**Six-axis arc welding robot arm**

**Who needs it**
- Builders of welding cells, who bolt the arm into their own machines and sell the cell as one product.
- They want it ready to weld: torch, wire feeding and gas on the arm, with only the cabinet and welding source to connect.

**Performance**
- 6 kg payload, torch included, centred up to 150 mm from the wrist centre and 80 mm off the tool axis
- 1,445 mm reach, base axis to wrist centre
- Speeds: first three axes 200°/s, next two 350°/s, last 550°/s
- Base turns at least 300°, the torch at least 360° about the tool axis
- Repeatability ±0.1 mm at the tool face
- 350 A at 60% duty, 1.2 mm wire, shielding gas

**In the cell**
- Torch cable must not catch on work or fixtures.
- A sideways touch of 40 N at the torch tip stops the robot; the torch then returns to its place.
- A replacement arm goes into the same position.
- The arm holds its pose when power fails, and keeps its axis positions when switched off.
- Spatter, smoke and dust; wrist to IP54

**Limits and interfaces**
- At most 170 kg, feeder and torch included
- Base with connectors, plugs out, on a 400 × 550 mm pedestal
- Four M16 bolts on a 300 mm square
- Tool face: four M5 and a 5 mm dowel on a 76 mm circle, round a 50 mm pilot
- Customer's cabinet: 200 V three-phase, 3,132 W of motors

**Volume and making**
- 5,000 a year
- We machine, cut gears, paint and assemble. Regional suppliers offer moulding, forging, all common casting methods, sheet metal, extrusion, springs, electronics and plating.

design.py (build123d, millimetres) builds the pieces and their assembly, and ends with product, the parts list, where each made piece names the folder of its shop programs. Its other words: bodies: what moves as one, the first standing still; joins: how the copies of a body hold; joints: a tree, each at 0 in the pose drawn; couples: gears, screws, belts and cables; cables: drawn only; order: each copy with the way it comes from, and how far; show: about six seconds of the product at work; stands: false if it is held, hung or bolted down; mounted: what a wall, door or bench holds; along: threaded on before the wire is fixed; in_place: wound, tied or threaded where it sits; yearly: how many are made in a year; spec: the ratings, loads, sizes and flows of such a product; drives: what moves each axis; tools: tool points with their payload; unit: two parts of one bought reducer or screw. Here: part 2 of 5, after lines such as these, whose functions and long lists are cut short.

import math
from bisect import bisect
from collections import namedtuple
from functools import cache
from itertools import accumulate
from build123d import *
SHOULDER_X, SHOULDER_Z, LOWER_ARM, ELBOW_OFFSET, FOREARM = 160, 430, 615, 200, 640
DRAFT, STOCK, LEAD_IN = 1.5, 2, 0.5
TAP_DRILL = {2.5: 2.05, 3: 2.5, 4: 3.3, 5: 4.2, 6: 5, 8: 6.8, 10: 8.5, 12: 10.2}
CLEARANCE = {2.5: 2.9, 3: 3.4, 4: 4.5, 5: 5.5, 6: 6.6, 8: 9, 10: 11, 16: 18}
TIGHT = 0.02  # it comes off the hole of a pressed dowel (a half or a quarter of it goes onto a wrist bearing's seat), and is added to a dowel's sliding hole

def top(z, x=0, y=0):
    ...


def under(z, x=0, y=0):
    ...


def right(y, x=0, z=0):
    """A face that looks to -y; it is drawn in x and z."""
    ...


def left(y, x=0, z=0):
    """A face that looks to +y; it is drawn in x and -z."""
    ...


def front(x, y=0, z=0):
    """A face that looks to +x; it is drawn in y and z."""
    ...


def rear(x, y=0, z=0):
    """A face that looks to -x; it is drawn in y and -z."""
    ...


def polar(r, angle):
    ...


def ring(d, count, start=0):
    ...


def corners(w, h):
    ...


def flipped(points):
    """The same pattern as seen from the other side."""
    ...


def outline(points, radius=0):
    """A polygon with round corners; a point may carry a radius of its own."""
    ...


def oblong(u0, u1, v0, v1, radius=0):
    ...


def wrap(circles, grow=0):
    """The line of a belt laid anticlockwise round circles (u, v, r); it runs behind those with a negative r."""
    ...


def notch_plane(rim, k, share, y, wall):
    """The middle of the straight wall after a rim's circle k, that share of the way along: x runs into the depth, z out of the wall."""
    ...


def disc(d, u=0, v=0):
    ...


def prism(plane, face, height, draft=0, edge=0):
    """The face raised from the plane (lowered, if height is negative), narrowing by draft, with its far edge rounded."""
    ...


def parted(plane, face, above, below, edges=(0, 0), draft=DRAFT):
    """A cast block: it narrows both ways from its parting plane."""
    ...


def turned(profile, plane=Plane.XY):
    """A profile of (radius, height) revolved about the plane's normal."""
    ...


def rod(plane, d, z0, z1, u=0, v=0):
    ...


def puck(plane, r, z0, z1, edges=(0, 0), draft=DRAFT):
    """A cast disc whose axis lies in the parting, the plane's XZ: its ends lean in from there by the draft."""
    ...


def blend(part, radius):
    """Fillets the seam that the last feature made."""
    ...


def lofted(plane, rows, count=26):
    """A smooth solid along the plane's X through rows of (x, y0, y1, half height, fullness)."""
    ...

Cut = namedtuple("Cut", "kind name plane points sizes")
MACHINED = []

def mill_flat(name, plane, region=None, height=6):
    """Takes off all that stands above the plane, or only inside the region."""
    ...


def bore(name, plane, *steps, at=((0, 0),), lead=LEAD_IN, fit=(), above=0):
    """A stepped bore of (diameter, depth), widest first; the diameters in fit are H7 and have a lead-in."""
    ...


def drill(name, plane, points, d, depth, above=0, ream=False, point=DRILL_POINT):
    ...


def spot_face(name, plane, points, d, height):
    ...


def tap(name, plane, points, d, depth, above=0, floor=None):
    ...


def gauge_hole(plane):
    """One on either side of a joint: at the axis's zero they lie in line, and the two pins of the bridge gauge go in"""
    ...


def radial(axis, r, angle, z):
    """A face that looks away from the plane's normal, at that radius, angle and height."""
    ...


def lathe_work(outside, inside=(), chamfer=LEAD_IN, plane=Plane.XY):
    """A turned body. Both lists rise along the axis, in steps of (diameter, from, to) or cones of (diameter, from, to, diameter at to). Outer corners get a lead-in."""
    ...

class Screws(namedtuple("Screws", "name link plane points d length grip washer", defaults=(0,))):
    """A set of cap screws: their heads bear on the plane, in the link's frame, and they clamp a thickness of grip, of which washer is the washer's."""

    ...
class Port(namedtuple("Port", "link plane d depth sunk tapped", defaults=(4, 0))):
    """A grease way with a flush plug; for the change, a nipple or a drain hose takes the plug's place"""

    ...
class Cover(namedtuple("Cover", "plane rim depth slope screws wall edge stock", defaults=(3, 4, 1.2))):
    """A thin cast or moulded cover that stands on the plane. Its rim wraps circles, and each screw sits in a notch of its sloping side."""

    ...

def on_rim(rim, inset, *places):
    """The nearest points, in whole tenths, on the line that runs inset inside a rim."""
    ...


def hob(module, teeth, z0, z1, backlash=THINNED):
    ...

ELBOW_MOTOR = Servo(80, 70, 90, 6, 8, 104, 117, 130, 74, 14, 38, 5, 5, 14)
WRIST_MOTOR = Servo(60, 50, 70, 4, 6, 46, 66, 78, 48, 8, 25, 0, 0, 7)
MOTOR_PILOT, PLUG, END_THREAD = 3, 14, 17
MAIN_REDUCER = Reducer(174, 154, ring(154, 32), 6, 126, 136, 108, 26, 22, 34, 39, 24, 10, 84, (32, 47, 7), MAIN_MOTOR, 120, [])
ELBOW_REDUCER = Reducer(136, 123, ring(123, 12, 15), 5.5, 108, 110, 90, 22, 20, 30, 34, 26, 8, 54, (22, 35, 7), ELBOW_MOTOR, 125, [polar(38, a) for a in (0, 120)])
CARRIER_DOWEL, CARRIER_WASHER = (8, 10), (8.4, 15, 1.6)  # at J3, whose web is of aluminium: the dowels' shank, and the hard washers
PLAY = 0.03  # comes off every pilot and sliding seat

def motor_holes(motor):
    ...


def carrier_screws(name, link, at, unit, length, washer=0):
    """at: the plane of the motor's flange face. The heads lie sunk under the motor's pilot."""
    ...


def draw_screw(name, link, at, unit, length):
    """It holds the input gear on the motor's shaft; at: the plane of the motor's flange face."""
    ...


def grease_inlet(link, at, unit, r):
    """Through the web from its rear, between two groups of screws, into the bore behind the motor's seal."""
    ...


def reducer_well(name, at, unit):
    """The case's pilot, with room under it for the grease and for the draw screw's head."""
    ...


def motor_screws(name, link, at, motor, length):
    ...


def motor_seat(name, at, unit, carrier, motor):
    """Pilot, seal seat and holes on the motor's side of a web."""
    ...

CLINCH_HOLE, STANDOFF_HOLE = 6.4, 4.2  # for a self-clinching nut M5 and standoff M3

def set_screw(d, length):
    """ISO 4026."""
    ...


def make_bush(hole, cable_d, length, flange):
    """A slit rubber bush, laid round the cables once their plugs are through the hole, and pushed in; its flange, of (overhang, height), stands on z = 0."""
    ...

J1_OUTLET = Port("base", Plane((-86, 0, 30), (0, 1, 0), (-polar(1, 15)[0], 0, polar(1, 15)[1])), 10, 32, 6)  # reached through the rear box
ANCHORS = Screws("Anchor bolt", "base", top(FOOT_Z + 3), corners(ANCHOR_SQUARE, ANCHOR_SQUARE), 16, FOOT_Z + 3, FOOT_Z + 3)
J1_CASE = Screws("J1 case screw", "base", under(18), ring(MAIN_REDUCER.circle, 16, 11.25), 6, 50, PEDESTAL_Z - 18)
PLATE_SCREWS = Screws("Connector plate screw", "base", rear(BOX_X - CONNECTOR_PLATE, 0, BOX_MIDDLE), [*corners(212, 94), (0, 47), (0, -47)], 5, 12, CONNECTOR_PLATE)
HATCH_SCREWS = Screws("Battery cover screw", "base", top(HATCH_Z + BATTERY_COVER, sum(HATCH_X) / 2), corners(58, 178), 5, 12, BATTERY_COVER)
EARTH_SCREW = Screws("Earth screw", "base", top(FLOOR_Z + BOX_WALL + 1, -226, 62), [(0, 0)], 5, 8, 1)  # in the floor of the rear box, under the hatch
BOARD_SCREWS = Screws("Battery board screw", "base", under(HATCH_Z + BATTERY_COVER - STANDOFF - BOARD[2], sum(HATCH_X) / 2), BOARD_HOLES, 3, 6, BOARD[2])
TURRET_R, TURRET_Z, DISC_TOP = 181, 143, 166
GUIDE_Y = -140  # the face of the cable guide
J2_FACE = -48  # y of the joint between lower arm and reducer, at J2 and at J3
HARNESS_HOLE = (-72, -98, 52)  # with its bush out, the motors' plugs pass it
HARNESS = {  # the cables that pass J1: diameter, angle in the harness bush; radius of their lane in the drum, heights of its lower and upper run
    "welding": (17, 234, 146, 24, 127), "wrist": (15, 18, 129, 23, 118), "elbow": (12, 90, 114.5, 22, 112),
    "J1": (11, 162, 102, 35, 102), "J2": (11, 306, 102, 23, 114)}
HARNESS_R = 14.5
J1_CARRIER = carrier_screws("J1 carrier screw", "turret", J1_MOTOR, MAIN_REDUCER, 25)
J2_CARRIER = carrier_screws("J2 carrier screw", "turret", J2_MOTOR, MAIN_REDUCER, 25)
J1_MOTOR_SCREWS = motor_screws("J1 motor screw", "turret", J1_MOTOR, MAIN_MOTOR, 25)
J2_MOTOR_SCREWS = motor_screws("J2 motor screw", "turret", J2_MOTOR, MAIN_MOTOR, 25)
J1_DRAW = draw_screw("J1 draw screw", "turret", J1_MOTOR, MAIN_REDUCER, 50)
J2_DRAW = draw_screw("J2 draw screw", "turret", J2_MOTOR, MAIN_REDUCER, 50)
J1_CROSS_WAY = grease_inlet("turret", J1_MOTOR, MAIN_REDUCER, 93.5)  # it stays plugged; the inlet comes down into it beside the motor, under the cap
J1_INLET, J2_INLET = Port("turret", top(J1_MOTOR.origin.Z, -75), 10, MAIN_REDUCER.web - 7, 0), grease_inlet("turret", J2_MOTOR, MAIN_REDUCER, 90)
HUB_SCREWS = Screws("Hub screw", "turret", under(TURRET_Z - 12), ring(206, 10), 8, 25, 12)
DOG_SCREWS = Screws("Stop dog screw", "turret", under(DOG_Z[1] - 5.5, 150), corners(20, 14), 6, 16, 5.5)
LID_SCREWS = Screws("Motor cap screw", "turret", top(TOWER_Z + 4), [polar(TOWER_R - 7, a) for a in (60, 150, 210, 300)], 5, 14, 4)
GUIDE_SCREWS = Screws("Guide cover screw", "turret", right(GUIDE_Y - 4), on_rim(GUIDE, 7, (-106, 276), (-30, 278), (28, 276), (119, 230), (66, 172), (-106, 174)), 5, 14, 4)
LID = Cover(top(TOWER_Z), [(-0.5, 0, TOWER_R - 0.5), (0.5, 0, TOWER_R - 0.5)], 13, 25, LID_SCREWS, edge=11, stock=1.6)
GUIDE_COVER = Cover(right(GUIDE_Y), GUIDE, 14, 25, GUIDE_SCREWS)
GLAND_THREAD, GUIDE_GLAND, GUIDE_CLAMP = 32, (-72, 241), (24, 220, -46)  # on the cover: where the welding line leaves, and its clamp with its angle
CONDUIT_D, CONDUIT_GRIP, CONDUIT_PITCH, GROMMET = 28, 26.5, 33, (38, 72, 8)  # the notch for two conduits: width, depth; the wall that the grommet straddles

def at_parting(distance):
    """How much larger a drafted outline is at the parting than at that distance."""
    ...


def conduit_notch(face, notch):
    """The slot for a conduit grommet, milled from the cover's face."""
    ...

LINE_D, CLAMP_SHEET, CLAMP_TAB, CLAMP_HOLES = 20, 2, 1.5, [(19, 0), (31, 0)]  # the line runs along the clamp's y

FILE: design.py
CLAMP_ANGLE = (12, 40, -15, 11, 18)  # its bracket: from and to in x and in y, height of the lip


def clamp_plane(face, place):
    return Plane(face.location * Pos(*place[:2]) * Rot(0, 0, place[2]))


def clamp_screws(link, plane):
    """On the arm's cover they are short, so that their ends stay inside its liner."""
    name, length = ("Arm clamp screw", 8) if link == "lower arm" else ("Clamp screw", 10)
    return Screws(name, link, plane.offset(CLAMP_SHEET + CLAMP_TAB), CLAMP_HOLES, 5, length, CLAMP_SHEET + CLAMP_TAB)


def clamp_bosses(planes):
    """Pads under a cover's roof, for the clamps' threads."""
    return [prism(plane.offset(-1), wrap([(*p, 6.5) for p in CLAMP_HOLES]), -6, 10) for plane in planes]


def make_clamp_bracket():
    """An angle whose lip guards the clamp's screws."""
    t, (x0, x1, y0, y1, lip) = CLAMP_SHEET, CLAMP_ANGLE
    with BuildPart() as part:
        extrude(front(x0) * outline([(y0, 0, 2 * t), (y1, 0), (y1, t), (y0 + t, t, t), (y0 + t, lip), (y0, lip)]), x1 - x0)
        add([rod(Plane.XY, CLEARANCE[5], 0, t, *p) for p in CLAMP_HOLES], mode=Mode.SUBTRACT)
    return part.part


def make_line_clamp():
    r = LINE_D / 2 + CLAMP_TAB
    with BuildPart() as part:
        with BuildSketch(right(8)):
            with Locations((0, r)):
                Circle(r)
            Rectangle(37, CLAMP_TAB, align=Align.MIN)
            with Locations((0, r)):
                Circle(LINE_D / 2, mode=Mode.SUBTRACT)
        extrude(amount=16)
        add([rod(Plane.XY, CLEARANCE[5], 0, CLAMP_TAB, *p) for p in CLAMP_HOLES], mode=Mode.SUBTRACT)
    return part.part


def make_gland():
    """The cable gland of the welding line; its thread points to -z."""
    with BuildPart() as part:
        add(lathe_work([(GLAND_THREAD, -10, 0), (34, 0, 20), (34, 20, 28, 25)], [(LINE_D, -10, 28)]))
        with BuildSketch():
            RegularPolygon(18, 6, major_radius=False)
            Circle(15, mode=Mode.SUBTRACT)
        extrude(amount=6)
    return part.part


def make_gland_nut():
    with BuildPart() as part:
        with BuildSketch():
            RegularPolygon(18, 6, major_radius=False)
            Circle(GLAND_THREAD / 2, mode=Mode.SUBTRACT)
        extrude(amount=4)
    return part.part


GLAND_AT = right(GUIDE_Y - GUIDE_COVER.depth, *GUIDE_GLAND)
TURRET_CLAMPS = [clamp_plane(GUIDE_COVER.plane.offset(GUIDE_COVER.depth), GUIDE_CLAMP)]


def make_guide_cover():
    roof = GUIDE_COVER.plane.offset(GUIDE_COVER.depth)
    with BuildPart() as part:
        add(GUIDE_COVER.outside())
        add(GUIDE_COVER.room().cut(*clamp_bosses(TURRET_CLAMPS)), mode=Mode.SUBTRACT)
        GUIDE_COVER.finish()
        bore("gland hole", left(roof.origin.Y + GUIDE_COVER.wall), (GLAND_THREAD + 0.4, GUIDE_COVER.wall + 0.5), at=flipped([GUIDE_GLAND]))
        for plane in TURRET_CLAMPS:
            clamp_screws("turret", plane).threads()
    return part.part


def make_harness_bush():
    """A split rubber insert with a hole for each cable; it takes the pull of the loop in the drum."""
    with BuildPart() as part:
        add(lathe_work([(HARNESS_HOLE[2] + 1, 0.5, DISC_TOP - TURRET_Z - 1.5)], chamfer=1))
        add([rod(Plane.XY, d, 0, DISC_TOP - TURRET_Z, *polar(HARNESS_R, angle)) for d, angle, *_ in HARNESS.values()], mode=Mode.SUBTRACT)
    return part.part


def make_grommet():
    """Rubber; pushed into its notch along z, its inner lips snap behind the drafted wall. It bites into the ribs of both conduits and takes their pull; the cover closes the notch."""
    width, depth, wall = GROMMET
    lip = wall / 2 - 0.2
    layer = lambda x0, x1, z0, z1: Plane.XZ * outline([(x, z + at_parting(x)) for x, z in ((x0, z0), (x1, z0), (x1, z1), (x0, z1))])
    with BuildPart() as part:
        extrude(layer(0, depth, -wall / 2 - 3, wall / 2 + 3), width / 2, both=True)
        extrude(layer(0, depth - 15, lip, wall / 2 + 3), width / 2 + 4, both=True)
        extrude(layer(17, depth, -wall / 2 - 3, -lip), width / 2 + 4, both=True)
        add([rod(Plane.XY, CONDUIT_GRIP, -10, 10, depth / 2 + s * CONDUIT_PITCH / 2) for s in (-1, 1)], mode=Mode.SUBTRACT)
    return part.part


# ================================================================ lower arm
ARM_ROWS = [  # along the arm; y of its outer and inner face; half its width; fullness
    (-46, -82, -62, 42, 4), (-10, -95, -53, 52, 6), (40, -127, -51, 56, 7), (90, -165, -55, 56, 8), (135, -189, -72, 54, 8), (190, -190, -98, 52, 8), (240, -190, -106, 52, 8),
    (380, -190, -106, 52, 8), (440, -189, -95, 52, 8), (470, -181, -80, 53, 8), (520, -150, -56, 56, 7), (570, -112, -52, 57, 6), (615, -92, -53, 54, 5), (655, -82, -62, 38, 4)]
DOME_Y, J2_DOME_R, J2_RING_R, J2_RING_Y, J3_DOME_R = -84, 70, 88, -64, 70
J3_GAUGE = 28  # at zero, the gauge on the elbow's pad and its hole in the dome both lie at this angle
TROUGH_HALF, TROUGH_Y, ARM_FACE_Y = 39, -151, -185
TROUGH = [(DOME_Y - 2, -70), (DOME_Y - 2, 20, 60), (TROUGH_Y, 150, 60), (TROUGH_Y, 440, 60), (DOME_Y - 2, 560, 60), (DOME_Y - 2, 680), (-220, 680), (-220, -70)]
ARM_ROOM = [(-63, 76), (-66, 95), (-84, 140), (-109, 200), (-115, 240), (-115, 380), (-104, 440), (-89, 475), (-66, 520), (-64, 534), (-90, 534), (-143, 437), (-143, 153), (-104, 76)]
CORE_WINDOWS = (205, 295, 385)  # behind the outer two, a drain hole each also holds the casting on the mill
ARM_COVER_Z, ARM_COVER_HALF, ARM_COVER_LIP, ARM_SHEET = (128, 446), 56, 15, 2
PAD = (28, 30, 8, 12)  # urethane stop pad: diameter, height, stud and its length
PAD_Y = -66
BACK_PAD, BACK_PAD_TILT = (-114, PAD_Y + 2, 72), 43  # tilted into its way, it passes over the motor cap and meets its seat squarely
ARM_PADS = [front(44, PAD_Y, 163), front(36, PAD_Y + 3, 471), Plane(Pos(BACK_PAD) * Rot(0, -BACK_PAD_TILT, 0) * rear(0).location)]  # J2 forward, J3 down, J2 back: each meets its seat 1 to 5 degrees past the range
J2_RING = [11.25 * k for k in (3, 2, 1, 0, -1, -3, -5, -7, -9, -11, -13, -14, -15, -16, -17, -18)]  # at the back they start below the stop arm

J2_CASE = Screws("J2 case screw", "lower arm", right(J2_RING_Y), [polar(MAIN_REDUCER.circle / 2, a) for a in J2_RING], 6, 30, J2_FACE - J2_RING_Y)
J3_CASE = Screws("J3 case screw", "lower arm", left(J2_FACE + ELBOW_REDUCER.flange, 0, LOWER_ARM), ELBOW_REDUCER.holes, 5, 30, ELBOW_REDUCER.flange)
ARM_COVER_SCREWS = Screws("Arm cover screw", "lower arm", right(ARM_FACE_Y - ARM_SHEET), [(x, z) for x in (-44.5, 44.5) for z in (140, 287, 434)], 5, 12, ARM_SHEET)
GREASE_PLUGS = Screws("Grease plug", "lower arm", right(DOME_Y - 4), [(0, -38), (0, LOWER_ARM - 30)], 6, 8, 1, 1)  # the outlets of J2 and J3, each on a copper ring
SEALING_RING = (6.2, 10, GREASE_PLUGS.washer)
ARM_EARTH = Screws("Arm earth screw", "lower arm", right(-121, 0, CORE_WINDOWS[1]), [(0, 0)], 5, 8, 1)  # behind the middle window
RING_PAD = (92, 24)  # on the front and the back of the J2 ring: radius, half its length
LINER = (76, 3, 3)  # the wear strip in the cover: width, thickness, how far it stands out at each end
ARM_CLAMPS = [clamp_plane(right(ARM_FACE_Y - ARM_SHEET), (x, z, 0)) for x, z in ((-16, 170), (-18, 395))]


def dome(r, z, ring_r=0):
    """A joint's round end, with its faces a little coned for the draft."""
    back, edge = -J2_FACE - STOCK, -DOME_Y - 3
    rim = [(ring_r, back), (ring_r, -J2_RING_Y + 1, 2), (r, -J2_RING_Y + 2, 1.5)] if ring_r else [(r, back)]
    return turned([(0, back - 4), *rim, (r - 1, edge, 6 if ring_r else 12), (0, edge + 4)], right(0, 0, z))


def arm_trough():
    return parted(front(0), outline(TROUGH), TROUGH_HALF, TROUGH_HALF, (8, 8))


@cache
def lower_arm_body():
    """The outside as cast, with the trough still filled; it parts on the plane of both joint axes."""
    with BuildPart() as part:
        add(lofted(Plane((0, 0, 0), (0, 0, 1), (-1, 0, 0)), ARM_ROWS))
        add([dome(J2_DOME_R, 0, J2_RING_R), dome(J3_DOME_R, LOWER_ARM)])
        add([prism(side, oblong(J2_RING_Y + 2, J2_FACE + STOCK, -RING_PAD[1], RING_PAD[1], 2), 16, DRAFT) & rod(right(0), 2 * RING_PAD[0], 0, -DOME_Y) for side in (front(80), rear(-80))])
        for pad, root in zip(ARM_PADS, (-12, 14)):
            x, y, z = pad.origin
            add(parted(front(0), wrap([(y, z, 17), (y - 26, z + root, 24)]), x, 12, (2, 8)))
        outer, inner = (ARM_PADS[2].from_local_coords((0, v)) for v in (-19, 19))
        stop_arm = prism(right(-40), outline([(0, 38), (0, 170), (-50, 150, 30), (outer.X, outer.Z, 4), (inner.X, inner.Z, 4)]), 50)
        add(stop_arm & prism(front(0), oblong(outer.Y - 14, outer.Y + 13, 0, 200, 3), outer.X - 1, DRAFT))
    return part.part


def plug_bosses():
    return [prism(right(DOME_Y + 4), wrap([(x, z, 11), (x, z + 24, 9)]), 9, 12, 1) for x, z in GREASE_PLUGS.points]


def lower_arm_rooms():
    """The cores: the trough with the hollow beam behind it, and the wells of both reducers."""
    hollow = parted(front(0), outline(ARM_ROOM, 6), 44, 44, (5, 5))
    windows = [rod(right(TROUGH_Y + 14), 40, 0, 20, 0, z) for z in CORE_WINDOWS]
    wells = [prism(left(J2_FACE + 12, 0, z), disc(unit.pilot_d - 4), -12 - unit.spigot, 1, 3) for unit, z in ((MAIN_REDUCER, 0), (ELBOW_REDUCER, LOWER_ARM))]
    return [arm_trough().fuse(hollow, *windows).cut(*plug_bosses(), prism(ARM_EARTH.plane.offset(-9), disc(16), 9.5, 10)), *wells]


def make_lower_arm():
    with BuildPart() as part:
        add(lower_arm_body())
        add(lower_arm_rooms(), mode=Mode.SUBTRACT)
        add(plug_bosses())
        mill_flat("joint faces", left(J2_FACE), height=7)
        for name, unit, z in (("J2", MAIN_REDUCER, 0), ("J3", ELBOW_REDUCER, LOWER_ARM)):
            reducer_well(f"{name} reducer pilot", left(J2_FACE, 0, z), unit)
        J3_CASE.threads()
        drill("drain holes", left(-98), [(0, -z) for z in CORE_WINDOWS[::2]], 6.6, 20)
        mill_flat("cover face", right(ARM_FACE_Y), height=7)
        J2_CASE.holes(sunk=4)
        ARM_COVER_SCREWS.threads()
        spot_face("grease plugs", GREASE_PLUGS.plane.offset(-GREASE_PLUGS.washer), GREASE_PLUGS.points, 12, 12)
        tap("grease plugs", GREASE_PLUGS.plane.offset(-GREASE_PLUGS.washer), GREASE_PLUGS.points, 6, 18)
        spot_face(ARM_EARTH.name, ARM_EARTH.plane.offset(-ARM_EARTH.grip), ARM_EARTH.points, 17, 2)
        ARM_EARTH.threads()
        gauge_hole(rear(-RING_PAD[0], J2_FACE - 7))
        gauge_hole(radial(right(0, 0, LOWER_ARM), J3_DOME_R - 0.5, J3_GAUGE, 60))
        for pad in ARM_PADS:
            tap("stop pad", pad, [(0, 0)], PAD[2], PAD[3] + 2)
    return part.part


def make_arm_cover():
    t, half, y = ARM_SHEET, ARM_COVER_HALF, ARM_FACE_Y
    channel = outline([(-half, y - t + ARM_COVER_LIP), (-half, y - t, 2 * t), (half, y - t, 2 * t), (half, y - t + ARM_COVER_LIP),
                       (half - t, y - t + ARM_COVER_LIP), (half - t, y, t), (t - half, y, t), (t - half, y - t + ARM_COVER_LIP)])
    with BuildPart() as part:
        extrude(top(ARM_COVER_Z[0]) * channel, ARM_COVER_Z[1] - ARM_COVER_Z[0])
        add([rod(right(y), CLEARANCE[5], 0, t, *p) for p in ARM_COVER_SCREWS.points], mode=Mode.SUBTRACT)
        add([rod(plane, CLINCH_HOLE, -t, 0, *p) for plane in ARM_CLAMPS for p in CLAMP_HOLES], mode=Mode.SUBTRACT)
    return part.part


def make_cover_liner():
    """The conduits slide on it, clear of the clinch nuts, the screws' ends and the cover's cut edges"""
    width, thick, lip = LINER
    with BuildPart() as part:
        with BuildSketch(right(ARM_FACE_Y + thick, 0, sum(ARM_COVER_Z) / 2)):
            Rectangle(width, ARM_COVER_Z[1] - ARM_COVER_Z[0] + 2 * lip)
        extrude(amount=thick)
        for plane in ARM_CLAMPS:
            drill("nut holes", plane.offset(-ARM_SHEET), CLAMP_HOLES, 9.5, thick + 0.5)
    return part.part


# ================================================================ elbow, with the drives of J3 and J4
PEDESTAL = [(0, 0, 77), (150, 72, 18), (150, 140, 18), (114, 140, 18), (46, 126, -45)]
PEDESTAL_Y = (-34, 20)
PEDESTAL_ROOM = [(82, -10), (157, 68), (157, 140), (104, 140), (100, 104), (72, 72), (48, 66), (74, 36)]
CABLE_BOX, CABLE_BOX_Y = [(170, 113, 24), (178, 244, 16), (118, 246, 16), (117, 147, 16)], -148
BOX_NOTCH = notch_plane(CABLE_BOX, 3, 0.44, CABLE_BOX_Y, GROMMET[2])
GEAR_X, GEAR_FLOOR_X, GEAR_WALL_X, NOSE_X = 166, 138, 128, 194  # the gear case: joint face, floor, rear face; the front of its cover
J4_MODULE, J4_TEETH, J4_PINION_TEETH, J4_GEARHEAD = 1.5, 88, 56, 50
PINION_ROOM = 1.5  # milled clear round the pinion's teeth
J4_CENTRES = J4_MODULE * (J4_TEETH + J4_PINION_TEETH) / 2
J4_PINION = (0.8 * J4_CENTRES, ELBOW_OFFSET - 0.6 * J4_CENTRES)
GEAR_CASE = [(0, ELBOW_OFFSET, 82), (14, 96, 22), (113, 108, 30), (113, 162, 30)]
MOTOR_BOX = [(56, 94, 16), (113, 108, 29.5), (113, 162, 29.5), (71, 168, 16), (56, 146, 16)]
BARREL_R, BARREL_X = 56, 72
J4_BORE, J4_BEARING, J4_BEARING_X = 50, (65, 85, 10), (93, 120)
J4_SEAL, J4_REAR_SEAL = (72, 88, 7), (60, 85, 8)  # gears and bearings lie between them: one in the gear cover's nose, one in the barrel behind the locknut
J4_PRELOAD, J4_NIP = 0.02, 0.3  # two angular contact bearings 71813, back to back: the inner spacer is the shorter by the first; the outer rings stand proud of their seat by the second
J4_GEAR_X, J4_SHAFT_X, J4_FLANGE_X = (143, 157), (64, 207), (201, 223)
J4_KEY = (8, 7, 18)  # DIN 6885
GEARHEAD, GEARHEAD_SHAFT = 50, (14, 32, 5)  # length; the output's diameter, length and key
BRACKET_Y, BRACKET_SHEET = 22, 8
KEY_HOLES = ring(ELBOW_REDUCER.circle, 3, 90)  # a key reaches the J3 case screws through them
ZERO_HOLES = [polar(83, J3_GAUGE + a) for a in (-5.5, 5.5)]  # two M4 in a pad, for the gauge that sets the zero of J3

J3_UNIT = left(J2_FACE)
J3_MOTOR = J3_UNIT.offset(ELBOW_REDUCER.carrier + ELBOW_REDUCER.web)
J3_CARRIER = carrier_screws("J3 carrier screw", "elbow", J3_MOTOR, ELBOW_REDUCER, 25, CARRIER_WASHER[2])
J3_DRAW = draw_screw("J3 draw screw", "elbow", J3_MOTOR, ELBOW_REDUCER, 55)
J3_INLET = grease_inlet("elbow", J3_MOTOR, ELBOW_REDUCER, 75)
J3_MOTOR_SCREWS = motor_screws("J3 motor screw", "elbow", J3_MOTOR, ELBOW_MOTOR, 20)
J4_AXIS = front(0, 0, ELBOW_OFFSET)
J4_UNIT = rear(GEAR_WALL_X, *J4_PINION)
J4_MOTOR = J4_UNIT.offset(GEARHEAD)
J4_PORTS = [Port("elbow", plane, 10, 18, tapped=15) for plane in (radial(J4_AXIS, 81, 62, 150), left(142, 150, 112))]
GEARHEAD_SCREWS = Screws("Gearhead screw", "elbow", front(GEAR_FLOOR_X - 2, *J4_PINION), motor_holes(WRIST_MOTOR), 4, 16, GEAR_FLOOR_X - 2 - GEAR_WALL_X)
J4_MOTOR_SCREWS = motor_screws("J4 motor screw", "elbow", J4_MOTOR, WRIST_MOTOR, 14)
RETAINER_SCREWS = Screws("Bearing retainer screw", "elbow", J4_AXIS.offset(J4_BEARING_X[1] + J4_BEARING[2] + 3), ring(97, 4, 45), 4, 12, 3 + J4_NIP)
GEAR_COVER_SCREWS = Screws("Gear cover screw", "elbow", front(GEAR_X + 6), on_rim(GEAR_CASE, 6, (-80, 220), (-58, 142), (6, 76), (100, 78), (143, 135), (78, 232), (0, 282)), 5, 16, 6)
GEAR_COVER_DOWELS = on_rim(GEAR_CASE, 6, (-48, 266), (55, 76))
MOTOR_BOX_SCREWS = Screws("Motor cover screw", "elbow", rear(GEAR_WALL_X - 5), flipped(on_rim(MOTOR_BOX, 6.5, (44, 82), (134, 87), (134, 183))), 5, 14, 5)
BOX_SCREWS = Screws("Elbow cover screw", "elbow", right(CABLE_BOX_Y - 4), on_rim(CABLE_BOX, 6, (190, 256), (194, 135), (101, 165), (106, 258)), 5, 14, 4)
BRACKET_SCREWS = Screws("Feeder bracket screw", "elbow", left(BRACKET_Y + BRACKET_SHEET), flipped([(72, 62), (104, 44), (104, 92)]), 6, 20, BRACKET_SHEET)
MOTOR_COVER = Cover(rear(GEAR_WALL_X), flipped(MOTOR_BOX)[::-1], GEARHEAD + WRIST_MOTOR.encoder + 6, 1, MOTOR_BOX_SCREWS, edge=7)
ELBOW_COVER = Cover(right(CABLE_BOX_Y), CABLE_BOX, 10, 25, BOX_SCREWS)
ELBOW_CLAMPS = [clamp_plane(ELBOW_COVER.plane.offset(ELBOW_COVER.depth), place) for place in ((150, 160, -45), (138, 232, -108))]
ELBOW_HOLES = [(-96, 218), (-96, 170)]  # in the cable box's rear wall: for the wrist and the feeder, and for the motors of J3 and J4
ELBOW_HOLES_AT, EDGE_BUSH, LEAD_BUSH = rear(99.5), (25, 21, 9, (2, 2)), (17, 7, 4, (2, 2))  # that wall's face; bushes: hole (the plugs pass it), bore, length, flange


def gear_recess(grow=0):
    """The step in the housing's front in which the gear cover lies."""
    return wrap([(-28, 200, 60), (-20, 80, 40), (170, 80, 40), (170, 290, 40), (-20, 290, 40)], grow)


@cache
def gear_case():
    """The block round both gears, and the barrel of the J4 bearings."""
    slab = parted(right(0), oblong(GEAR_WALL_X - 6, GEAR_X + 20, 0, 320), 150, 150)
    barrel = puck(Plane(J4_AXIS.origin, (0, 0, 1), (1, 0, 0)), BARREL_R, BARREL_X - 2, GEAR_WALL_X + 2, (5, 0))
    return (prism(front(GEAR_WALL_X - 8), wrap(GEAR_CASE), GEAR_X + STOCK - GEAR_WALL_X + 8) & slab).solid().fuse(barrel)


@cache
def elbow_body():
    """The outside as cast; it parts on the centre plane."""
    with BuildPart() as part:
        add(parted(right(0), wrap(PEDESTAL), -PEDESTAL_Y[0], PEDESTAL_Y[1], (3, 4)))
        add(parted(right(0), wrap(CABLE_BOX, at_parting(CABLE_BOX_Y)), STOCK - CABLE_BOX_Y, PEDESTAL_Y[1] - 1, (0, 6)))
        blend(part, 5)
        add(prism(right(0), outline([(118, 55), (162, 55), (166, 110), (118, 110)], 4), 80, DRAFT, 2))  # seat of the J3 stop
        add(prism(front(GEAR_X + STOCK), gear_recess(), 40), mode=Mode.SUBTRACT)
        add(gear_case())
        add([prism(left(PEDESTAL_Y[1] - 8), disc(24, *p), BRACKET_Y + STOCK - PEDESTAL_Y[1] + 8, 10) for p in BRACKET_SCREWS.points])
        add(prism(right(PEDESTAL_Y[0] + 5), outline([(58, 16), (90, 18), (84, 52), (44, 62)], 6), 13, 8, 1))  # the gauge's pad
        add(prism(right(PEDESTAL_Y[0] + 5), wrap([(76, 22, 8), (122, 34, 6)]), 10, 22))  # and its rib
        add(prism(J3_MOTOR.offset(20), disc(140), STOCK - 20, 5, 3), mode=Mode.SUBTRACT)
        add(turned([(0, 0), (68, 0), (67, 25, 2), (44, 25, 2), (42, 32, 2), (0, 32)], J3_UNIT), mode=Mode.SUBTRACT)
    return part.part


def elbow_rooms():
    """The cores: the gear room with the barrel's bore, and the cable room that runs down into the pedestal"""
    gears = prism(front(GEAR_X + STOCK + 1), wrap(GEAR_CASE, -12), GEAR_FLOOR_X - GEAR_X - STOCK - 1, 1, 3).fuse(rod(J4_AXIS, 75, BARREL_X - 6, GEAR_X))
    with BuildPart() as cables:
        add(parted(right(0), wrap(CABLE_BOX, at_parting(CABLE_BOX_Y) - GROMMET[2]), -CABLE_BOX_Y - 16, 12, (3, 3)))
        add(prism(right(11), outline(PEDESTAL_ROOM, 6), 36, edge=4))
        add(prism(front(GEAR_X - 8), gear_recess(8), 50), mode=Mode.SUBTRACT)
        add(gear_case(), mode=Mode.SUBTRACT)
        add(prism(right(CABLE_BOX_Y + 20), wrap(CABLE_BOX, -12), 24))
    return [gears, max(cables.solids(), key=lambda s: s.volume)]

def make_elbow_housing():
    unit, face = ELBOW_REDUCER, right(PEDESTAL_Y[0])
    depth = lambda height: J2_FACE + height - PEDESTAL_Y[0]
    with BuildPart() as part:
        add(elbow_body())
        add(elbow_rooms(), mode=Mode.SUBTRACT)
        bore("J3 reducer seat", face, (unit.case_d + 3, depth(unit.flange + 7)), (unit.body_d + 3, depth(unit.body + 1)), (unit.carrier_d, depth(unit.carrier)), fit=[unit.carrier_d], above=8)
        mill_flat("cover face", right(CABLE_BOX_Y), height=4)
        conduit_notch(right(CABLE_BOX_Y), BOX_NOTCH)
        BOX_SCREWS.threads()
        tap("zero gauge", face.offset(8), ZERO_HOLES, 4, 6, above=1)
        drill("carrier dowels", right(J2_FACE + unit.carrier), flipped(unit.dowels), CARRIER_DOWEL[0] - TIGHT, CARRIER_DOWEL[1] + 1, ream=True)
        drill("key holes", J3_MOTOR, KEY_HOLES, 6.6, unit.web + 12, above=3)
        mill_flat("J3 motor face", J3_MOTOR, disc(110), 4)
        motor_seat("J3 motor seat", J3_MOTOR, unit, J3_CARRIER, J3_MOTOR_SCREWS)
        spot_face("bracket pads", left(BRACKET_Y), BRACKET_SCREWS.points, 25, 4)
        BRACKET_SCREWS.threads()
        mill_flat("gear cover face", front(GEAR_X), gear_recess(-1), 4)
        bore("J4 bearing seats", J4_AXIS.offset(GEAR_FLOOR_X), (110, GEAR_FLOOR_X - J4_BEARING_X[1] - J4_BEARING[2] + J4_NIP), (J4_BEARING[1], GEAR_FLOOR_X - J4_BEARING_X[0]), (80, GEAR_FLOOR_X - BARREL_X + 4), fit=[J4_BEARING[1]])
        bore("J4 rear seal seat", rear(BARREL_X - 3, 0, ELBOW_OFFSET), (J4_REAR_SEAL[1] + 3, 3), (J4_REAR_SEAL[1], 3 + J4_REAR_SEAL[2]), fit=[J4_REAR_SEAL[1]])
        bore("pinion room", front(GEAR_X, *J4_PINION), (J4_MODULE * (J4_PINION_TEETH + 2) + 2 * PINION_ROOM, GEAR_X - PINION_X[0] + PINION_ROOM))
        bore("gearhead pilot", front(GEAR_FLOOR_X, *J4_PINION), (WRIST_MOTOR.pilot, GEAR_FLOOR_X - GEAR_WALL_X + 6), fit=[WRIST_MOTOR.pilot])
        GEARHEAD_SCREWS.holes(sunk=2.5)
        RETAINER_SCREWS.threads()
        GEAR_COVER_SCREWS.threads()
        drill("gear cover dowels", front(GEAR_X), GEAR_COVER_DOWELS, 4 - TIGHT, 7, ream=True)
        drill("fixture holes", rear(GEAR_WALL_X - 7), flipped(GEAR_COVER_SCREWS.points[-2:]), TAP_DRILL[5], 34)  # two of the cover's threads run through
        mill_flat("gearhead face", rear(GEAR_WALL_X), wrap(MOTOR_COVER.rim, 1.5), 7)
        MOTOR_BOX_SCREWS.threads()
        drill("cable holes", rear(97), flipped(ELBOW_HOLES), EDGE_BUSH[0], 14)
        gauge_hole(radial(J4_AXIS, GEAR_CASE[0][2], 90, 140))
        for port in (J3_INLET, *J4_PORTS):
            port.hole()
    return part.part


def make_elbow_cover():
    with BuildPart() as part:
        add(ELBOW_COVER.outside())
        add(ELBOW_COVER.room().cut(*clamp_bosses(ELBOW_CLAMPS)), mode=Mode.SUBTRACT)
        ELBOW_COVER.finish()
        for plane in ELBOW_CLAMPS:
            clamp_screws("elbow", plane).threads()
    return part.part


MOTOR_COVER_HOLE = right(MOTOR_BOX[0][0] - MOTOR_BOX[0][2], 96, J4_PINION[1])  # for the J4 motor's cable


def make_motor_cover():
    with BuildPart() as part:
        add(MOTOR_COVER.outside())
        add(MOTOR_COVER.room(), mode=Mode.SUBTRACT)
        MOTOR_COVER.finish()
        drill("cable hole", MOTOR_COVER_HOLE, [(0, 0)], LEAD_BUSH[0], 6)
    return part.part


def gear_cover_body():
    """A flat lid with a nose round the J4 shaft."""
    thick, seal = GEAR_COVER_SCREWS.grip, NOSE_X - J4_SEAL[2]
    with BuildPart() as part:
        add(prism(front(GEAR_X - 1.2), wrap(GEAR_CASE), thick + 1.2, 3, 2))
        add(turned([(0, GEAR_X + 1), (70, GEAR_X + 1), (68.5, GEAR_X + thick + 8, 6), (50, NOSE_X, 3), (0, NOSE_X)], J4_AXIS))
    return part.part, turned([(0, GEAR_X - 1.2), (65, GEAR_X - 1.2), (64, GEAR_X + thick + 5, 4), (47, seal + 1, 2), (45.5, seal - 4, 1), (39, seal - 4, 1), (38.5, NOSE_X), (0, NOSE_X)], J4_AXIS)


def make_gear_cover():
    outside, room = gear_cover_body()
    with BuildPart() as part:
        add(outside)
        add(room, mode=Mode.SUBTRACT)
        mill_flat("joint face", rear(GEAR_X), height=3)
        drill("screw holes", rear(GEAR_X), flipped(GEAR_COVER_SCREWS.points), CLEARANCE[5], GEAR_COVER_SCREWS.grip + 0.5)
        drill("dowel holes", rear(GEAR_X), flipped(GEAR_COVER_DOWELS), 4 + TIGHT, GEAR_COVER_SCREWS.grip + 1, ream=True)
        bore("seal seat", J4_AXIS.offset(NOSE_X), (J4_SEAL[1], J4_SEAL[2]), fit=[J4_SEAL[1]])
    return part.part


# ---------------------------------------------------------------- J4: all of it is built along its axis, with z as the elbow's x
J4_FLANGE_SCREWS = Screws("J4 flange screw", "forearm", front(J4_FLANGE_X[1] - 6), ring(61, 8, 22.5), 5, 20, J4_FLANGE_X[1] - 6 - J4_SHAFT_X[1])
J4_DOWEL = [polar(30.5, 0)]
J4_NUT = (78, 12, 2)  # outside, height, pitch; a pronged socket turns it
J4_THREAD_X = (J4_BEARING_X[0] - J4_NUT[1], J4_BEARING_X[0] - 2)  # the rear seal's track lies behind it
PINION_WASHER = (5.3, 20, 1.5)
PINION_SCREW = Screws("J4 pinion screw", "elbow", front(J4_GEAR_X[1] + 0.5 + PINION_WASHER[2], *J4_PINION), [(0, 0)], 5, 12, PINION_WASHER[2] + 0.5)
# The pinion is split. Its ring is turned against it until each bears on one flank of the wheel's teeth, and then screwed fast.
PINION_X, PINION_HUB = (J4_GEAR_X[0] - 0.5, sum(J4_GEAR_X) / 2, J4_GEAR_X[1] + 0.5), 26
PINION_RING_SCREWS = Screws("J4 pinion ring screw", "elbow", top(PINION_X[2]), ring(56, 4, 45), 5, 14, PINION_X[2] - PINION_X[1])  # in the pinion's own frame
KEY_SEAT = front(J4_BEARING[0] / 2 - 4, 0, J4_GEAR_X[1] - 3 - J4_KEY[2] / 2)
KEY_OUTLINE = [(0, s * (J4_KEY[2] - J4_KEY[0]) / 2, J4_KEY[0] / 2) for s in (-1, 1)]
ON_AXIS = front(0).location


def make_j4_shaft():
    d, start, end = J4_BEARING[0], *J4_SHAFT_X
    with BuildPart() as part:
        add(lathe_work([(J4_REAR_SEAL[0], start, J4_THREAD_X[0]), (d, *J4_THREAD_X), (d - 3, J4_THREAD_X[1], J4_BEARING_X[0] + 2), (d, J4_BEARING_X[0] + 2, J4_GEAR_X[1]), (J4_SEAL[0] - PLAY, J4_GEAR_X[1], end)],
                       [(J4_BORE, start, end)], 1))
        J4_FLANGE_SCREWS.threads(ON_AXIS)
        drill("flange dowel", top(end), J4_DOWEL, 5 - TIGHT, 7, ream=True)
        mill_flat("keyway", KEY_SEAT, wrap(KEY_OUTLINE), 5)
    return part.part


def make_j4_key():
    return prism(Plane.XY, wrap(KEY_OUTLINE), J4_KEY[1])


def keyway(width, reach, z0, z1):
    MACHINED.append(Cut("broach", "keyway", Plane.XY, [], dict(width=width, reach=reach, z0=z0, z1=z1)))
    add(prism(top(z0), oblong(0, reach, -width / 2, width / 2), z1 - z0), mode=Mode.SUBTRACT)


def make_j4_gear():
    hub = J4_BEARING_X[1] + J4_BEARING[2]
    with BuildPart() as part:
        add(lathe_work([(71, hub, hub + 4), (79, hub + 4, J4_GEAR_X[0]), (J4_MODULE * (J4_TEETH + 2), *J4_GEAR_X)], [(J4_BEARING[0] + 0.01, hub, J4_GEAR_X[1])]))
        hob(J4_MODULE, J4_TEETH, *J4_GEAR_X)
        keyway(J4_KEY[0], J4_BEARING[0] / 2 + 3.3, hub, J4_GEAR_X[1])
    return part.part


def make_j4_pinion():
    (d, _, key), (z0, split, z1) = GEARHEAD_SHAFT, PINION_X
    with BuildPart() as part:
        add(lathe_work([(PINION_HUB, GEAR_FLOOR_X + 2, z0), (J4_MODULE * (J4_PINION_TEETH + 2), z0, split), (PINION_HUB - 0.01, split, z1)], [(d + 0.01, GEAR_FLOOR_X + 2, z1)]))
        tap(PINION_RING_SCREWS.name, top(split), PINION_RING_SCREWS.points, PINION_RING_SCREWS.d, split - z0 + 2)
        hob(J4_MODULE, J4_PINION_TEETH, z0, split)
        keyway(key, d / 2 + 2.3, GEAR_FLOOR_X + 2, z1)
    return part.part


def make_gear_ring(module, teeth, bore_d, z0, z1, screws):
    """The second half of a split gear; the play of its screws in their holes is what it can be set by."""
    with BuildPart() as part:
        add(lathe_work([(module * (teeth + 2), z0, z1)], [(bore_d + 0.01, z0, z1)]))
        drill(screws.name, top(z1), screws.points, CLEARANCE[screws.d], z1 - z0 + 0.5)
        hob(module, teeth, z0, z1)
    return part.part


def make_j4_pinion_ring():
    return make_gear_ring(J4_MODULE, J4_PINION_TEETH, PINION_HUB, *PINION_X[1:], PINION_RING_SCREWS)


def make_spacer(outer):
    """The inner one has a land that centres it in the outer one until the shaft is in."""
    z0, z1 = J4_BEARING_X[0] + J4_BEARING[2], J4_BEARING_X[1]
    with BuildPart() as part:
        if outer:
            add(lathe_work([(J4_BEARING[1] - 0.1, z0, z1)], [(79, z0, z1)]))
        else:
            add(lathe_work([(71, z0 + J4_PRELOAD, z0 + 4), (78.6, z0 + 4, z1 - 4), (71, z1 - 4, z1)], [(J4_BEARING[0] + 0.1, z0 + J4_PRELOAD, z1)]))
    return part.part


def make_clamp_ring(outside, bore_d, thick, screws):
    with BuildPart() as part:
        with BuildSketch():
            Circle(outside / 2)
            Circle(bore_d / 2, mode=Mode.SUBTRACT)
            with Locations(*screws.points):
                Circle(CLEARANCE[screws.d] / 2, mode=Mode.SUBTRACT)
        extrude(amount=thick)
    return part.part


def make_retainer():
    return make_clamp_ring(109, 80, RETAINER_SCREWS.grip - J4_NIP, RETAINER_SCREWS)


def make_locknut():
    d, height, _ = J4_NUT
    with BuildPart() as part:
        add(lathe_work([(d, 0, height - 3), (71, height - 3, height)], [(J4_BEARING[0], 0, height)]))
        with BuildSketch():
            with PolarLocations(d / 2, 4):
                Rectangle(5, 7)
        extrude(amount=height, mode=Mode.SUBTRACT)
    return part.part


def make_gearhead():
    """The strain wave gearhead's housing: output bearing, gear set of size 17, room for the coupling. Its front face is z = 0, and the motor stands on +z."""
    motor = WRIST_MOTOR
    with BuildPart() as part:
        with BuildSketch():
            RectangleRounded(motor.square, motor.square, 5)
            with Locations(*motor_holes(motor)):
                Circle(motor.screw / 2, mode=Mode.SUBTRACT)
        extrude(amount=GEARHEAD)
        add(rod(Plane.XY, motor.pilot - PLAY, GEAR_WALL_X - GEAR_FLOOR_X, 0))
        add([rod(Plane.XY, d, z0, z1) for d, z0, z1 in ((20.04, -20, 0), (44, -4, 30), (16.04, 0, GEARHEAD), (motor.pilot, GEARHEAD - MOTOR_PILOT - 1, GEARHEAD))], mode=Mode.SUBTRACT)
    return part.part


def make_gearhead_output():
    """The shaft with the flexspline's cup."""
    d, key = GEARHEAD_SHAFT[0], GEARHEAD_SHAFT[2]
    shoulder, end = GEAR_WALL_X - GEAR_FLOOR_X - 2, GEAR_WALL_X - J4_GEAR_X[1]
    with BuildPart() as part:
        add(lathe_work([(d, end, shoulder), (20, shoulder, -3.9), (43.9, -3.9, 28)], [(5, end, end + 14), (0, end + 14, 5), (40, 5, 20.95), (42.9, 20.95, 28)], 0.3))
        add(prism(top(end + 1), oblong(d / 2 - 3, d / 2 + 2, -key / 2, key / 2), 14))
    return part.part


def make_gearhead_input():
    """The wave generator with its sleeve, which takes the flat of the motor's shaft."""
    r, end = WRIST_MOTOR.shaft_d / 2, GEARHEAD - WRIST_MOTOR.shaft
    with BuildPart() as part:
        add(lathe_work([(42.8, 21, 29.9), (16, 29.9, GEARHEAD - MOTOR_PILOT - 1)], chamfer=0.3))
        add(rod(Plane.XY, 2 * r + 0.01, end, GEARHEAD) - prism(top(end), oblong(r - 0.5, r + 1, -r, r), WRIST_MOTOR.shaft - 6), mode=Mode.SUBTRACT)
    return part.part


# ================================================================ forearm, with the motors of J5 and J6
SIDE = [(254, 40, 18), (322, -178, -200), (FOREARM, 0, 54), (392, 3, 120), (254, 105, 18)]  # the side beam and its cover
BEAM_Y, FOREARM_PARTING = (-112, -78), -82
MOTOR_BAY, BAY_KNEE, BAY_Y = [(256, 45, 16), (380, 57, 28), (392, 99, 16), (256, 99, 16)], -34, 56
BELT_TROUGHS = [[(424, 24, 14), (490, 9, 14), (490, 74, 14), (424, 94, 14)], [(526, 1, 14), (572, -10, 14), (580, 47, 14), (526, 63, 14)]]
ROOT = [(-84, -76, 14), (68, -72, 14), (68, 32, 10), (-84, 36, 4)]  # the flange, in y and z
ROOT_X = (J4_FLANGE_X[1], 245)
SEAT_Y, PLATE_SHEET = -98, 4  # the seats of the motor plates and of the J5 unit
J6_MOTOR_AT, J5_MOTOR_AT = (289, 72), (359, 72)
J5_FLANGE_D, J5_BODY_D, J5_OUTPUT_D, J5_OUTPUT_Y, J5_RATIO = 84, 70, 64, -76, 50  # hollow strain wave unit
BELT_PITCH, BELT_WIDTH, J5_BELT_Y, J6_BELT_Y = 3, 6, -116, -127.5
J5_PULLEYS, J6_PULLEYS = (36, 48), (15, 60)  # teeth, motor first

ROOT_SCREWS = Screws("Forearm screw", "forearm", front(ROOT_X[1]), [(y, z) for y in (-55, 55) for z in (-60, 16)], 8, 40, ROOT_X[1] - ROOT_X[0])
ROOT_DOWELS = [(-30, -60), (55, -20)]
ROOT_HOLES = [(right(FOREARM_PARTING - 5), [(234, 14), (234, -42)]), (under(-74.5), [(234, 42), (234, 12)])]  # M4 in the root's side and underside, for the user's cable clips
SIDE_SCREWS = Screws("Side cover screw", "forearm", right(BEAM_Y[0] - 4), on_rim(SIDE, 5.5, (240, 26), (402, 10), (534, -24), (622, -52), (694, -4), (556, 80), (408, 122), (240, 119)), 4, 12, 4)
SIDE_COVER = Cover(right(BEAM_Y[0]), SIDE, 25, 20, SIDE_SCREWS, edge=5)
WRIST_MOTORS = {"J5": left(SEAT_Y, *J5_MOTOR_AT), "J6": left(SEAT_Y, *J6_MOTOR_AT)}
PLATE_SLOTS = corners(36, 78)
MOTOR_PLATE_SCREWS = {j: Screws(f"{j} motor plate screw", "forearm", right(SEAT_Y - PLATE_SHEET, *at), PLATE_SLOTS, 4, 12, PLATE_SHEET) for j, at in (("J5", J5_MOTOR_AT), ("J6", J6_MOTOR_AT))}
WRIST_MOTOR_SCREWS = {j: motor_screws(f"{j} motor screw", "forearm", at, WRIST_MOTOR, 10) for j, at in WRIST_MOTORS.items()}
J5_UNIT_SCREWS = Screws("J5 unit screw", "forearm", right(SEAT_Y - 6, FOREARM), ring(77, 8, 22.5), 3, 14, 6)
BAY_PLUGS, TROUGH_PLUGS = [(264, 54), (264, 90), (312, 72)], [(430, 88), (568, -6), (574, 44)]  # they hold the casting on the mill, and are then plugged
BAY_HOLE, BAY_LEADS = under(31.8, 285, 24), (7, 10)  # the wrist motors' cables come in here; their diameter and pitch in its bush


def motor_bay(y0, y1, grow, edge):
    """It narrows by the draft, and its front slopes back behind the J5 motor."""
    def section(y):
        back = max(y - BAY_KNEE, 0) * 0.7
        return (right(y) * wrap([(x - back * (x > 300), z, r) for x, z, r in MOTOR_BAY], grow - at_parting(y - y0))).outer_wire()
    body = Solid.make_loft([section(y) for y in (y0, BAY_KNEE, y1)], ruled=True)
    return body.fillet(edge, body.faces().sort_by(Axis.Y)[-1].edges())


@cache
def forearm_body():
    """The outside as cast; it parts along the inner face of the side beam."""
    parting = right(FOREARM_PARTING)
    outer, inner = FOREARM_PARTING - BEAM_Y[0] + STOCK, BEAM_Y[1] - FOREARM_PARTING
    with BuildPart() as part:
        add(parted(parting, wrap(SIDE, at_parting(outer)), outer, inner, (0, 3.5)))
        add(motor_bay(FOREARM_PARTING, BAY_Y, 0, 10))
        blend(part, 3)
        add(parted(parting, outline([(228, -50, 4), (352, -50, 16), (366, 45, 4), (228, 45, 4)]), 5, 10, (3.5, 3)))
        add(prism(parting.offset(3), outline([(243, -32, 8), (336, -32, 26), (356, 45, 8), (243, 45, 8)]), 6, 30))  # the raised panel of the root's side
        add(prism(rear(ROOT_X[1]), outline(flipped(ROOT)), 40) & parted(parting, oblong(ROOT_X[0] - 6, ROOT_X[1] + 20, -90, 50), 10, 155))
        add(prism(top(-60), outline([(236, FOREARM_PARTING), (346, FOREARM_PARTING), (346, -70, 4), (249, 58, 4), (236, 58)]), 40) & prism(parting, oblong(220, 360, -49, -35), -145, DRAFT))
    return part.part


def forearm_room():
    """The motor bay, and the troughs that lighten the beam"""
    mouth = right(BEAM_Y[0] - STOCK)
    return [motor_bay(BEAM_Y[0] - STOCK, BAY_Y - 7, -7, 4),
            prism(mouth.shift_origin((FOREARM, BEAM_Y[0] - STOCK, 0)), disc(J5_FLANGE_D - 2), BEAM_Y[0] - SEAT_Y, 3, 2).fuse(prism(right(SEAT_Y - 3, FOREARM), disc(J5_BODY_D - 4), SEAT_Y - 3 - BEAM_Y[1], 3)),
            *(prism(mouth, wrap(trough), -29, 3, 4) for trough in BELT_TROUGHS)]


def make_forearm():
    with BuildPart() as part:
        add(forearm_body())
        add(forearm_room(), mode=Mode.SUBTRACT)
        mill_flat("cover face", right(BEAM_Y[0]), height=4)
        mill_flat("motor plate seat", right(SEAT_Y), oblong(250, 396, 27.5, 116.5, 7.1), SEAT_Y - BEAM_Y[0] + 1)
        bore("J5 unit seat", right(BEAM_Y[0], FOREARM), (J5_FLANGE_D + 2, SEAT_Y - BEAM_Y[0]), (J5_BODY_D, BEAM_Y[1] - BEAM_Y[0] + 0.5), fit=[J5_BODY_D])
        for screws in (SIDE_SCREWS, J5_UNIT_SCREWS, *MOTOR_PLATE_SCREWS.values()):
            screws.threads()
        mill_flat("root face", rear(ROOT_X[0]), height=8)
        bore("cable bore", rear(ROOT_X[0]), (J4_BORE, 25), fit=[J4_BORE], lead=1)
        drill("forearm screws", rear(ROOT_X[0]), flipped(ROOT_SCREWS.points), CLEARANCE[8], ROOT_SCREWS.grip + 0.5)
        drill("dowel holes", rear(ROOT_X[0]), flipped(ROOT_DOWELS), 6 + TIGHT, 10, ream=True)
        drill("fixture holes", left(BAY_Y), flipped(BAY_PLUGS), 6.6, 8)
        drill("fixture holes", left(BEAM_Y[1]), flipped(TROUGH_PLUGS), 6.6, 8)
        drill("cable hole", BAY_HOLE, [(0, 0)], EDGE_BUSH[0], 10, above=3)
        gauge_hole(under(-SIDE[2][2] - 0.5, FOREARM, -90))
        for plane, points in ROOT_HOLES:
            tap("clip holes", plane, points, 4, 6, above=2)
    return part.part


def make_bay_bush():
    """A split rubber insert with a hole for each cable. It shuts the motor bay, and keeps the twist of J4 off the motors' plugs"""
    (hole, _, length, flange), (d, pitch) = EDGE_BUSH, BAY_LEADS
    with BuildPart() as part:
        add(make_bush(hole, 0, length, flange))
        add([rod(Plane.XY, d, -length, flange[1], 0, side * pitch / 2) for side in (-1, 1)], mode=Mode.SUBTRACT)
    return part.part


def make_blanking_plug():
    return lathe_work([(7, -6, 0), (9, 0, 1)], chamfer=0.3)


def j4_flange_body():
    return prism(front(J4_FLANGE_X[1] + STOCK), outline([(-72, -74), (68, -72), (68, 32), (28, 46), (-32, 46), (-72, 34)], 14), J4_FLANGE_X[0] - J4_FLANGE_X[1] - STOCK, 2, 3)


def make_j4_flange():
    with BuildPart() as part:
        add(j4_flange_body())
        mill_flat("forearm face", front(J4_FLANGE_X[1]), height=4)
        bore("screw recess", front(J4_FLANGE_X[1]), (J4_SEAL[0], 6))
        J4_FLANGE_SCREWS.holes()
        tap("forearm screws", front(J4_FLANGE_X[1]), ROOT_SCREWS.points, 8, J4_FLANGE_X[1] - J4_FLANGE_X[0] + 3)
        drill("dowel holes", front(J4_FLANGE_X[1]), ROOT_DOWELS, 6 - TIGHT, 10, ream=True)
        drill("shaft dowel", J4_FLANGE_SCREWS.plane, J4_DOWEL, 5 + TIGHT, J4_FLANGE_SCREWS.grip + 1, ream=True)
        gauge_hole(top(45.5, sum(J4_FLANGE_X) / 2))
        bore("shaft pilot", rear(J4_FLANGE_X[0]), (J4_SEAL[0], J4_SHAFT_X[1] - J4_FLANGE_X[0]), (J4_BORE, J4_FLANGE_X[1] - J4_FLANGE_X[0] + 0.5), fit=[J4_SEAL[0]])
    return part.part


def side_cover_body():
    """With the raised panel over the motors."""
    roof, panel = SIDE_COVER.plane.offset(SIDE_COVER.depth - 1), oblong(252, 386, 37, 108, 8)
    return SIDE_COVER.outside().fuse(prism(roof, panel, 3, 45)), SIDE_COVER.room().fuse(prism(roof.offset(-3), oblong(255, 383, 40, 105, 6), 3, 45))


def make_side_cover():
    outside, room = side_cover_body()
    with BuildPart() as part:
        add(outside)
        add(room, mode=Mode.SUBTRACT)
        SIDE_COVER.finish()
    return part.part


def make_motor_plate():
    """Its slots let the motor slide to tension the belt"""
    with BuildPart() as part:
        with BuildSketch():
            RectangleRounded(64, 87, 8)
            Circle(WRIST_MOTOR.pilot / 2 + 0.15, mode=Mode.SUBTRACT)
            with Locations(*PLATE_SLOTS):
                SlotOverall(10.5, CLEARANCE[4], mode=Mode.SUBTRACT)
        extrude(amount=PLATE_SHEET)
        tap("motor screws", top(PLATE_SHEET), motor_holes(WRIST_MOTOR), 4, PLATE_SHEET + 2)
    return part.part


# ---------------------------------------------------------------- belts and the J5 unit: built along their axes, with z as -y
J5_UNIT_Z = (-J5_OUTPUT_Y - 2, 90, -SEAT_Y + 6, 121)  # the output's face and its back, the housing's back, the end of the tube
WAVE_D, TUBE_D, INPUT_END = 28, 20, 132
SMALL_BEARING, INPUT_BEARING, SIDE_BEARING = (8, 16, 5), (8, 22, 7), (10, 26, 8)  # 688 at the far ends; 608 and 6000 next to the bevel gears
SMALL_SEAT, SLIDING_SEAT = SMALL_BEARING[1] - TIGHT / 2, SMALL_BEARING[1] + TIGHT / 2  # pressed into the J5 unit; the J6 cover slides over the one that is pressed onto the side shaft
SHIM = (8.1, 12, 0.2)  # one behind each bevel gear, picked to set the mesh
INPUT_BEARING_Z = (J5_UNIT_Z[0] + 1 + SHIM[2], J5_UNIT_Z[3] - SMALL_BEARING[2])
OUTPUT_HOLES = [polar(27, a) for a in (80, 120, 160, 200, 240, 280)]

# Timing pulleys S3M. The bore is (diameter, from, to, radius at its flat), the hub (diameter, from, to); an M3 set screw of that length stands at screw_z
Pulley = namedtuple("Pulley", "teeth belt_y bore hub screw_z screw")
J5_MOTOR_PULLEY = Pulley(J5_PULLEYS[0], J5_BELT_Y, (8, 104, 121, 3.5), (20, 104, 112), 107.5, 6)
J6_MOTOR_PULLEY = Pulley(J6_PULLEYS[0], J6_BELT_Y, (8, 108, 123.2, 3.5), (16, 108, 124), 115, 4)
J5_PULLEY = Pulley(J5_PULLEYS[1], J5_BELT_Y, (WAVE_D, 105, 121, WAVE_D / 2 - 0.5), (40, 105, 112), 108.3, 6)
J6_PULLEY = Pulley(J6_PULLEYS[1], J6_BELT_Y, (8, J5_UNIT_Z[3], INPUT_END, 3.5), (10.4, J5_UNIT_Z[3], 124), -J6_BELT_Y, 6)


def pulley_r(teeth):
    return teeth * BELT_PITCH / math.pi / 2 - 0.38


def make_pulley(pulley):
    r, z0, z1 = pulley_r(pulley.teeth), -pulley.belt_y - BELT_WIDTH / 2 - 0.5, -pulley.belt_y + BELT_WIDTH / 2 + 0.5
    with BuildPart() as part:
        with BuildSketch(top(z0)):
            Circle(r)
            with PolarLocations(r - 0.3, pulley.teeth):
                Circle(0.85, mode=Mode.SUBTRACT)
        extrude(amount=z1 - z0)
        add([rod(Plane.XY, *pulley.hub), *(rod(Plane.XY, 2 * r + 4, z, z + 1) for z in (z0 - 1, z1))])
        add([rod(Plane.XY, *pulley.bore[:3]), rod(front(0, 0, pulley.screw_z), 3, 0, 40)], mode=Mode.SUBTRACT)
    return part.part


def pulley_screw(pulley):
    return front(pulley.bore[3] + pulley.screw, 0, pulley.screw_z).location * set_screw(3, pulley.screw)


def make_belt(motor_at, teeth, y):
    """An endless toothed belt, drawn by its back."""
    wheels = [(*motor_at, pulley_r(teeth[0])), (FOREARM, 0, pulley_r(teeth[1]))]
    return prism(right(y + BELT_WIDTH / 2), Face(wrap(wheels, 1.3).outer_wire(), [wrap(wheels).outer_wire()]), BELT_WIDTH)


def shaft_flat(name, r, z0, z1):
    mill_flat(name, front(r), oblong(-16, 16, z0, z1, 3.1), 1)


def pin_hole(d, z):
    """Through a shaft, from a small flat that the drill starts on."""
    shaft_flat("pin flat", d / 2 - 0.2, z - 3.5, z + 3.5)
    drill("pin hole", front(d / 2 - 0.2, 0, z), [(0, 0)], BEVEL_PIN, d + 1.5)


def make_j5_housing():
    """The circular spline, with the outer race of the crossed roller bearing."""
    _, back, end, _ = J5_UNIT_Z
    with BuildPart() as part:
        add(lathe_work([(J5_BODY_D - PLAY, -BEAM_Y[1], -SEAT_Y), (J5_FLANGE_D, -SEAT_Y, end)],
                       [(J5_OUTPUT_D + 0.03, -BEAM_Y[1], 82), (J5_OUTPUT_D + 3, 82, 86), (J5_OUTPUT_D + 0.03, 86, back + 0.05), (50.06, back + 0.05, 100.05), (WAVE_D + 0.06, 100.05, end)], 0.3))
        add([rod(Plane.XY, CLEARANCE[3], -SEAT_Y, end, *p) for p in J5_UNIT_SCREWS.points], mode=Mode.SUBTRACT)
    return part.part


def make_j5_output():
    """The flexspline on its hub, with the tube in which the J6 input shaft runs."""
    face, back, _, end = J5_UNIT_Z
    inner, outer = INPUT_BEARING_Z[0] + INPUT_BEARING[2], INPUT_BEARING_Z[1]
    with BuildPart() as part:
        add(lathe_work([(J5_OUTPUT_D - PLAY, face, 82.05), (J5_OUTPUT_D + 2.9, 82.05, 85.95), (J5_OUTPUT_D - PLAY, 85.95, back), (TUBE_D, back, end)],
                       [(INPUT_BEARING[1] - TIGHT / 2, face, inner), (18, inner, inner + 1), (13, inner + 1, outer), (SMALL_SEAT, outer, end)], 0.3))
        add(lathe_work([(50, back - 1, 100)], [(49, back - 1, 100)], 0))
        add([rod(Plane.XY, 4, face, face + 13, *p) for p in OUTPUT_HOLES], mode=Mode.SUBTRACT)
    return part.part


def make_wave_generator():
    back, end = J5_UNIT_Z[1] + 0.05, J5_UNIT_Z[3] - 0.5
    with BuildPart() as part:
        add(lathe_work([(WAVE_D, back, 94), (48.9, 94, 100), (WAVE_D, 100, end)], [(TUBE_D + 0.06, back, end)], 0.3))
        shaft_flat("pulley flat", WAVE_D / 2 - 0.5, 105, 112)
    return part.part

def make_j6_input_shaft():
    start, collar = 61, INPUT_BEARING_Z[0] - SHIM[2]
    with BuildPart() as part:
        add(lathe_work([(6, start, collar - 2), (10, collar - 2, collar), (SMALL_BEARING[0], collar, INPUT_END)], chamfer=0.3))
        pin_hole(6, BEVEL_PINION.fixing_z - SIDE_SHAFT_Y)
        shaft_flat("pulley flat", J6_PULLEY.bore[3], J6_PULLEY.screw_z - 3.5, J6_PULLEY.screw_z + 3.5)
    return part.part


# ================================================================ wrist; x is the J6 axis
WRIST_R, WRIST_Y = 53, -29  # the barrel about J5, and its crown
RING_R, RING_X, J6_JOINT_X, J6_COVER_X = 56, 22, 54, 69  # the ring about J6: rear, joint face, front of its cover
J6_TEETH, J6_PINION_TEETH, BEVEL_TEETH = 80, 20, (15, 30)  # all of module 1
SIDE_SHAFT_Y = -(J6_TEETH + J6_PINION_TEETH) / 2
J6_BORE, J6_BEARING, J6_SEAL = 36, (50, 66, 8), (50, 60, 5)  # a sealed crossed roller bearing, sold preloaded, in the cover; the lip seal at the rear
J6_BEARING_X, J6_SEAL_X, SIDE_BEARING_X, J6_NIP = 56, 28, 26, 0.1  # the outer ring stands proud of its seat by the last
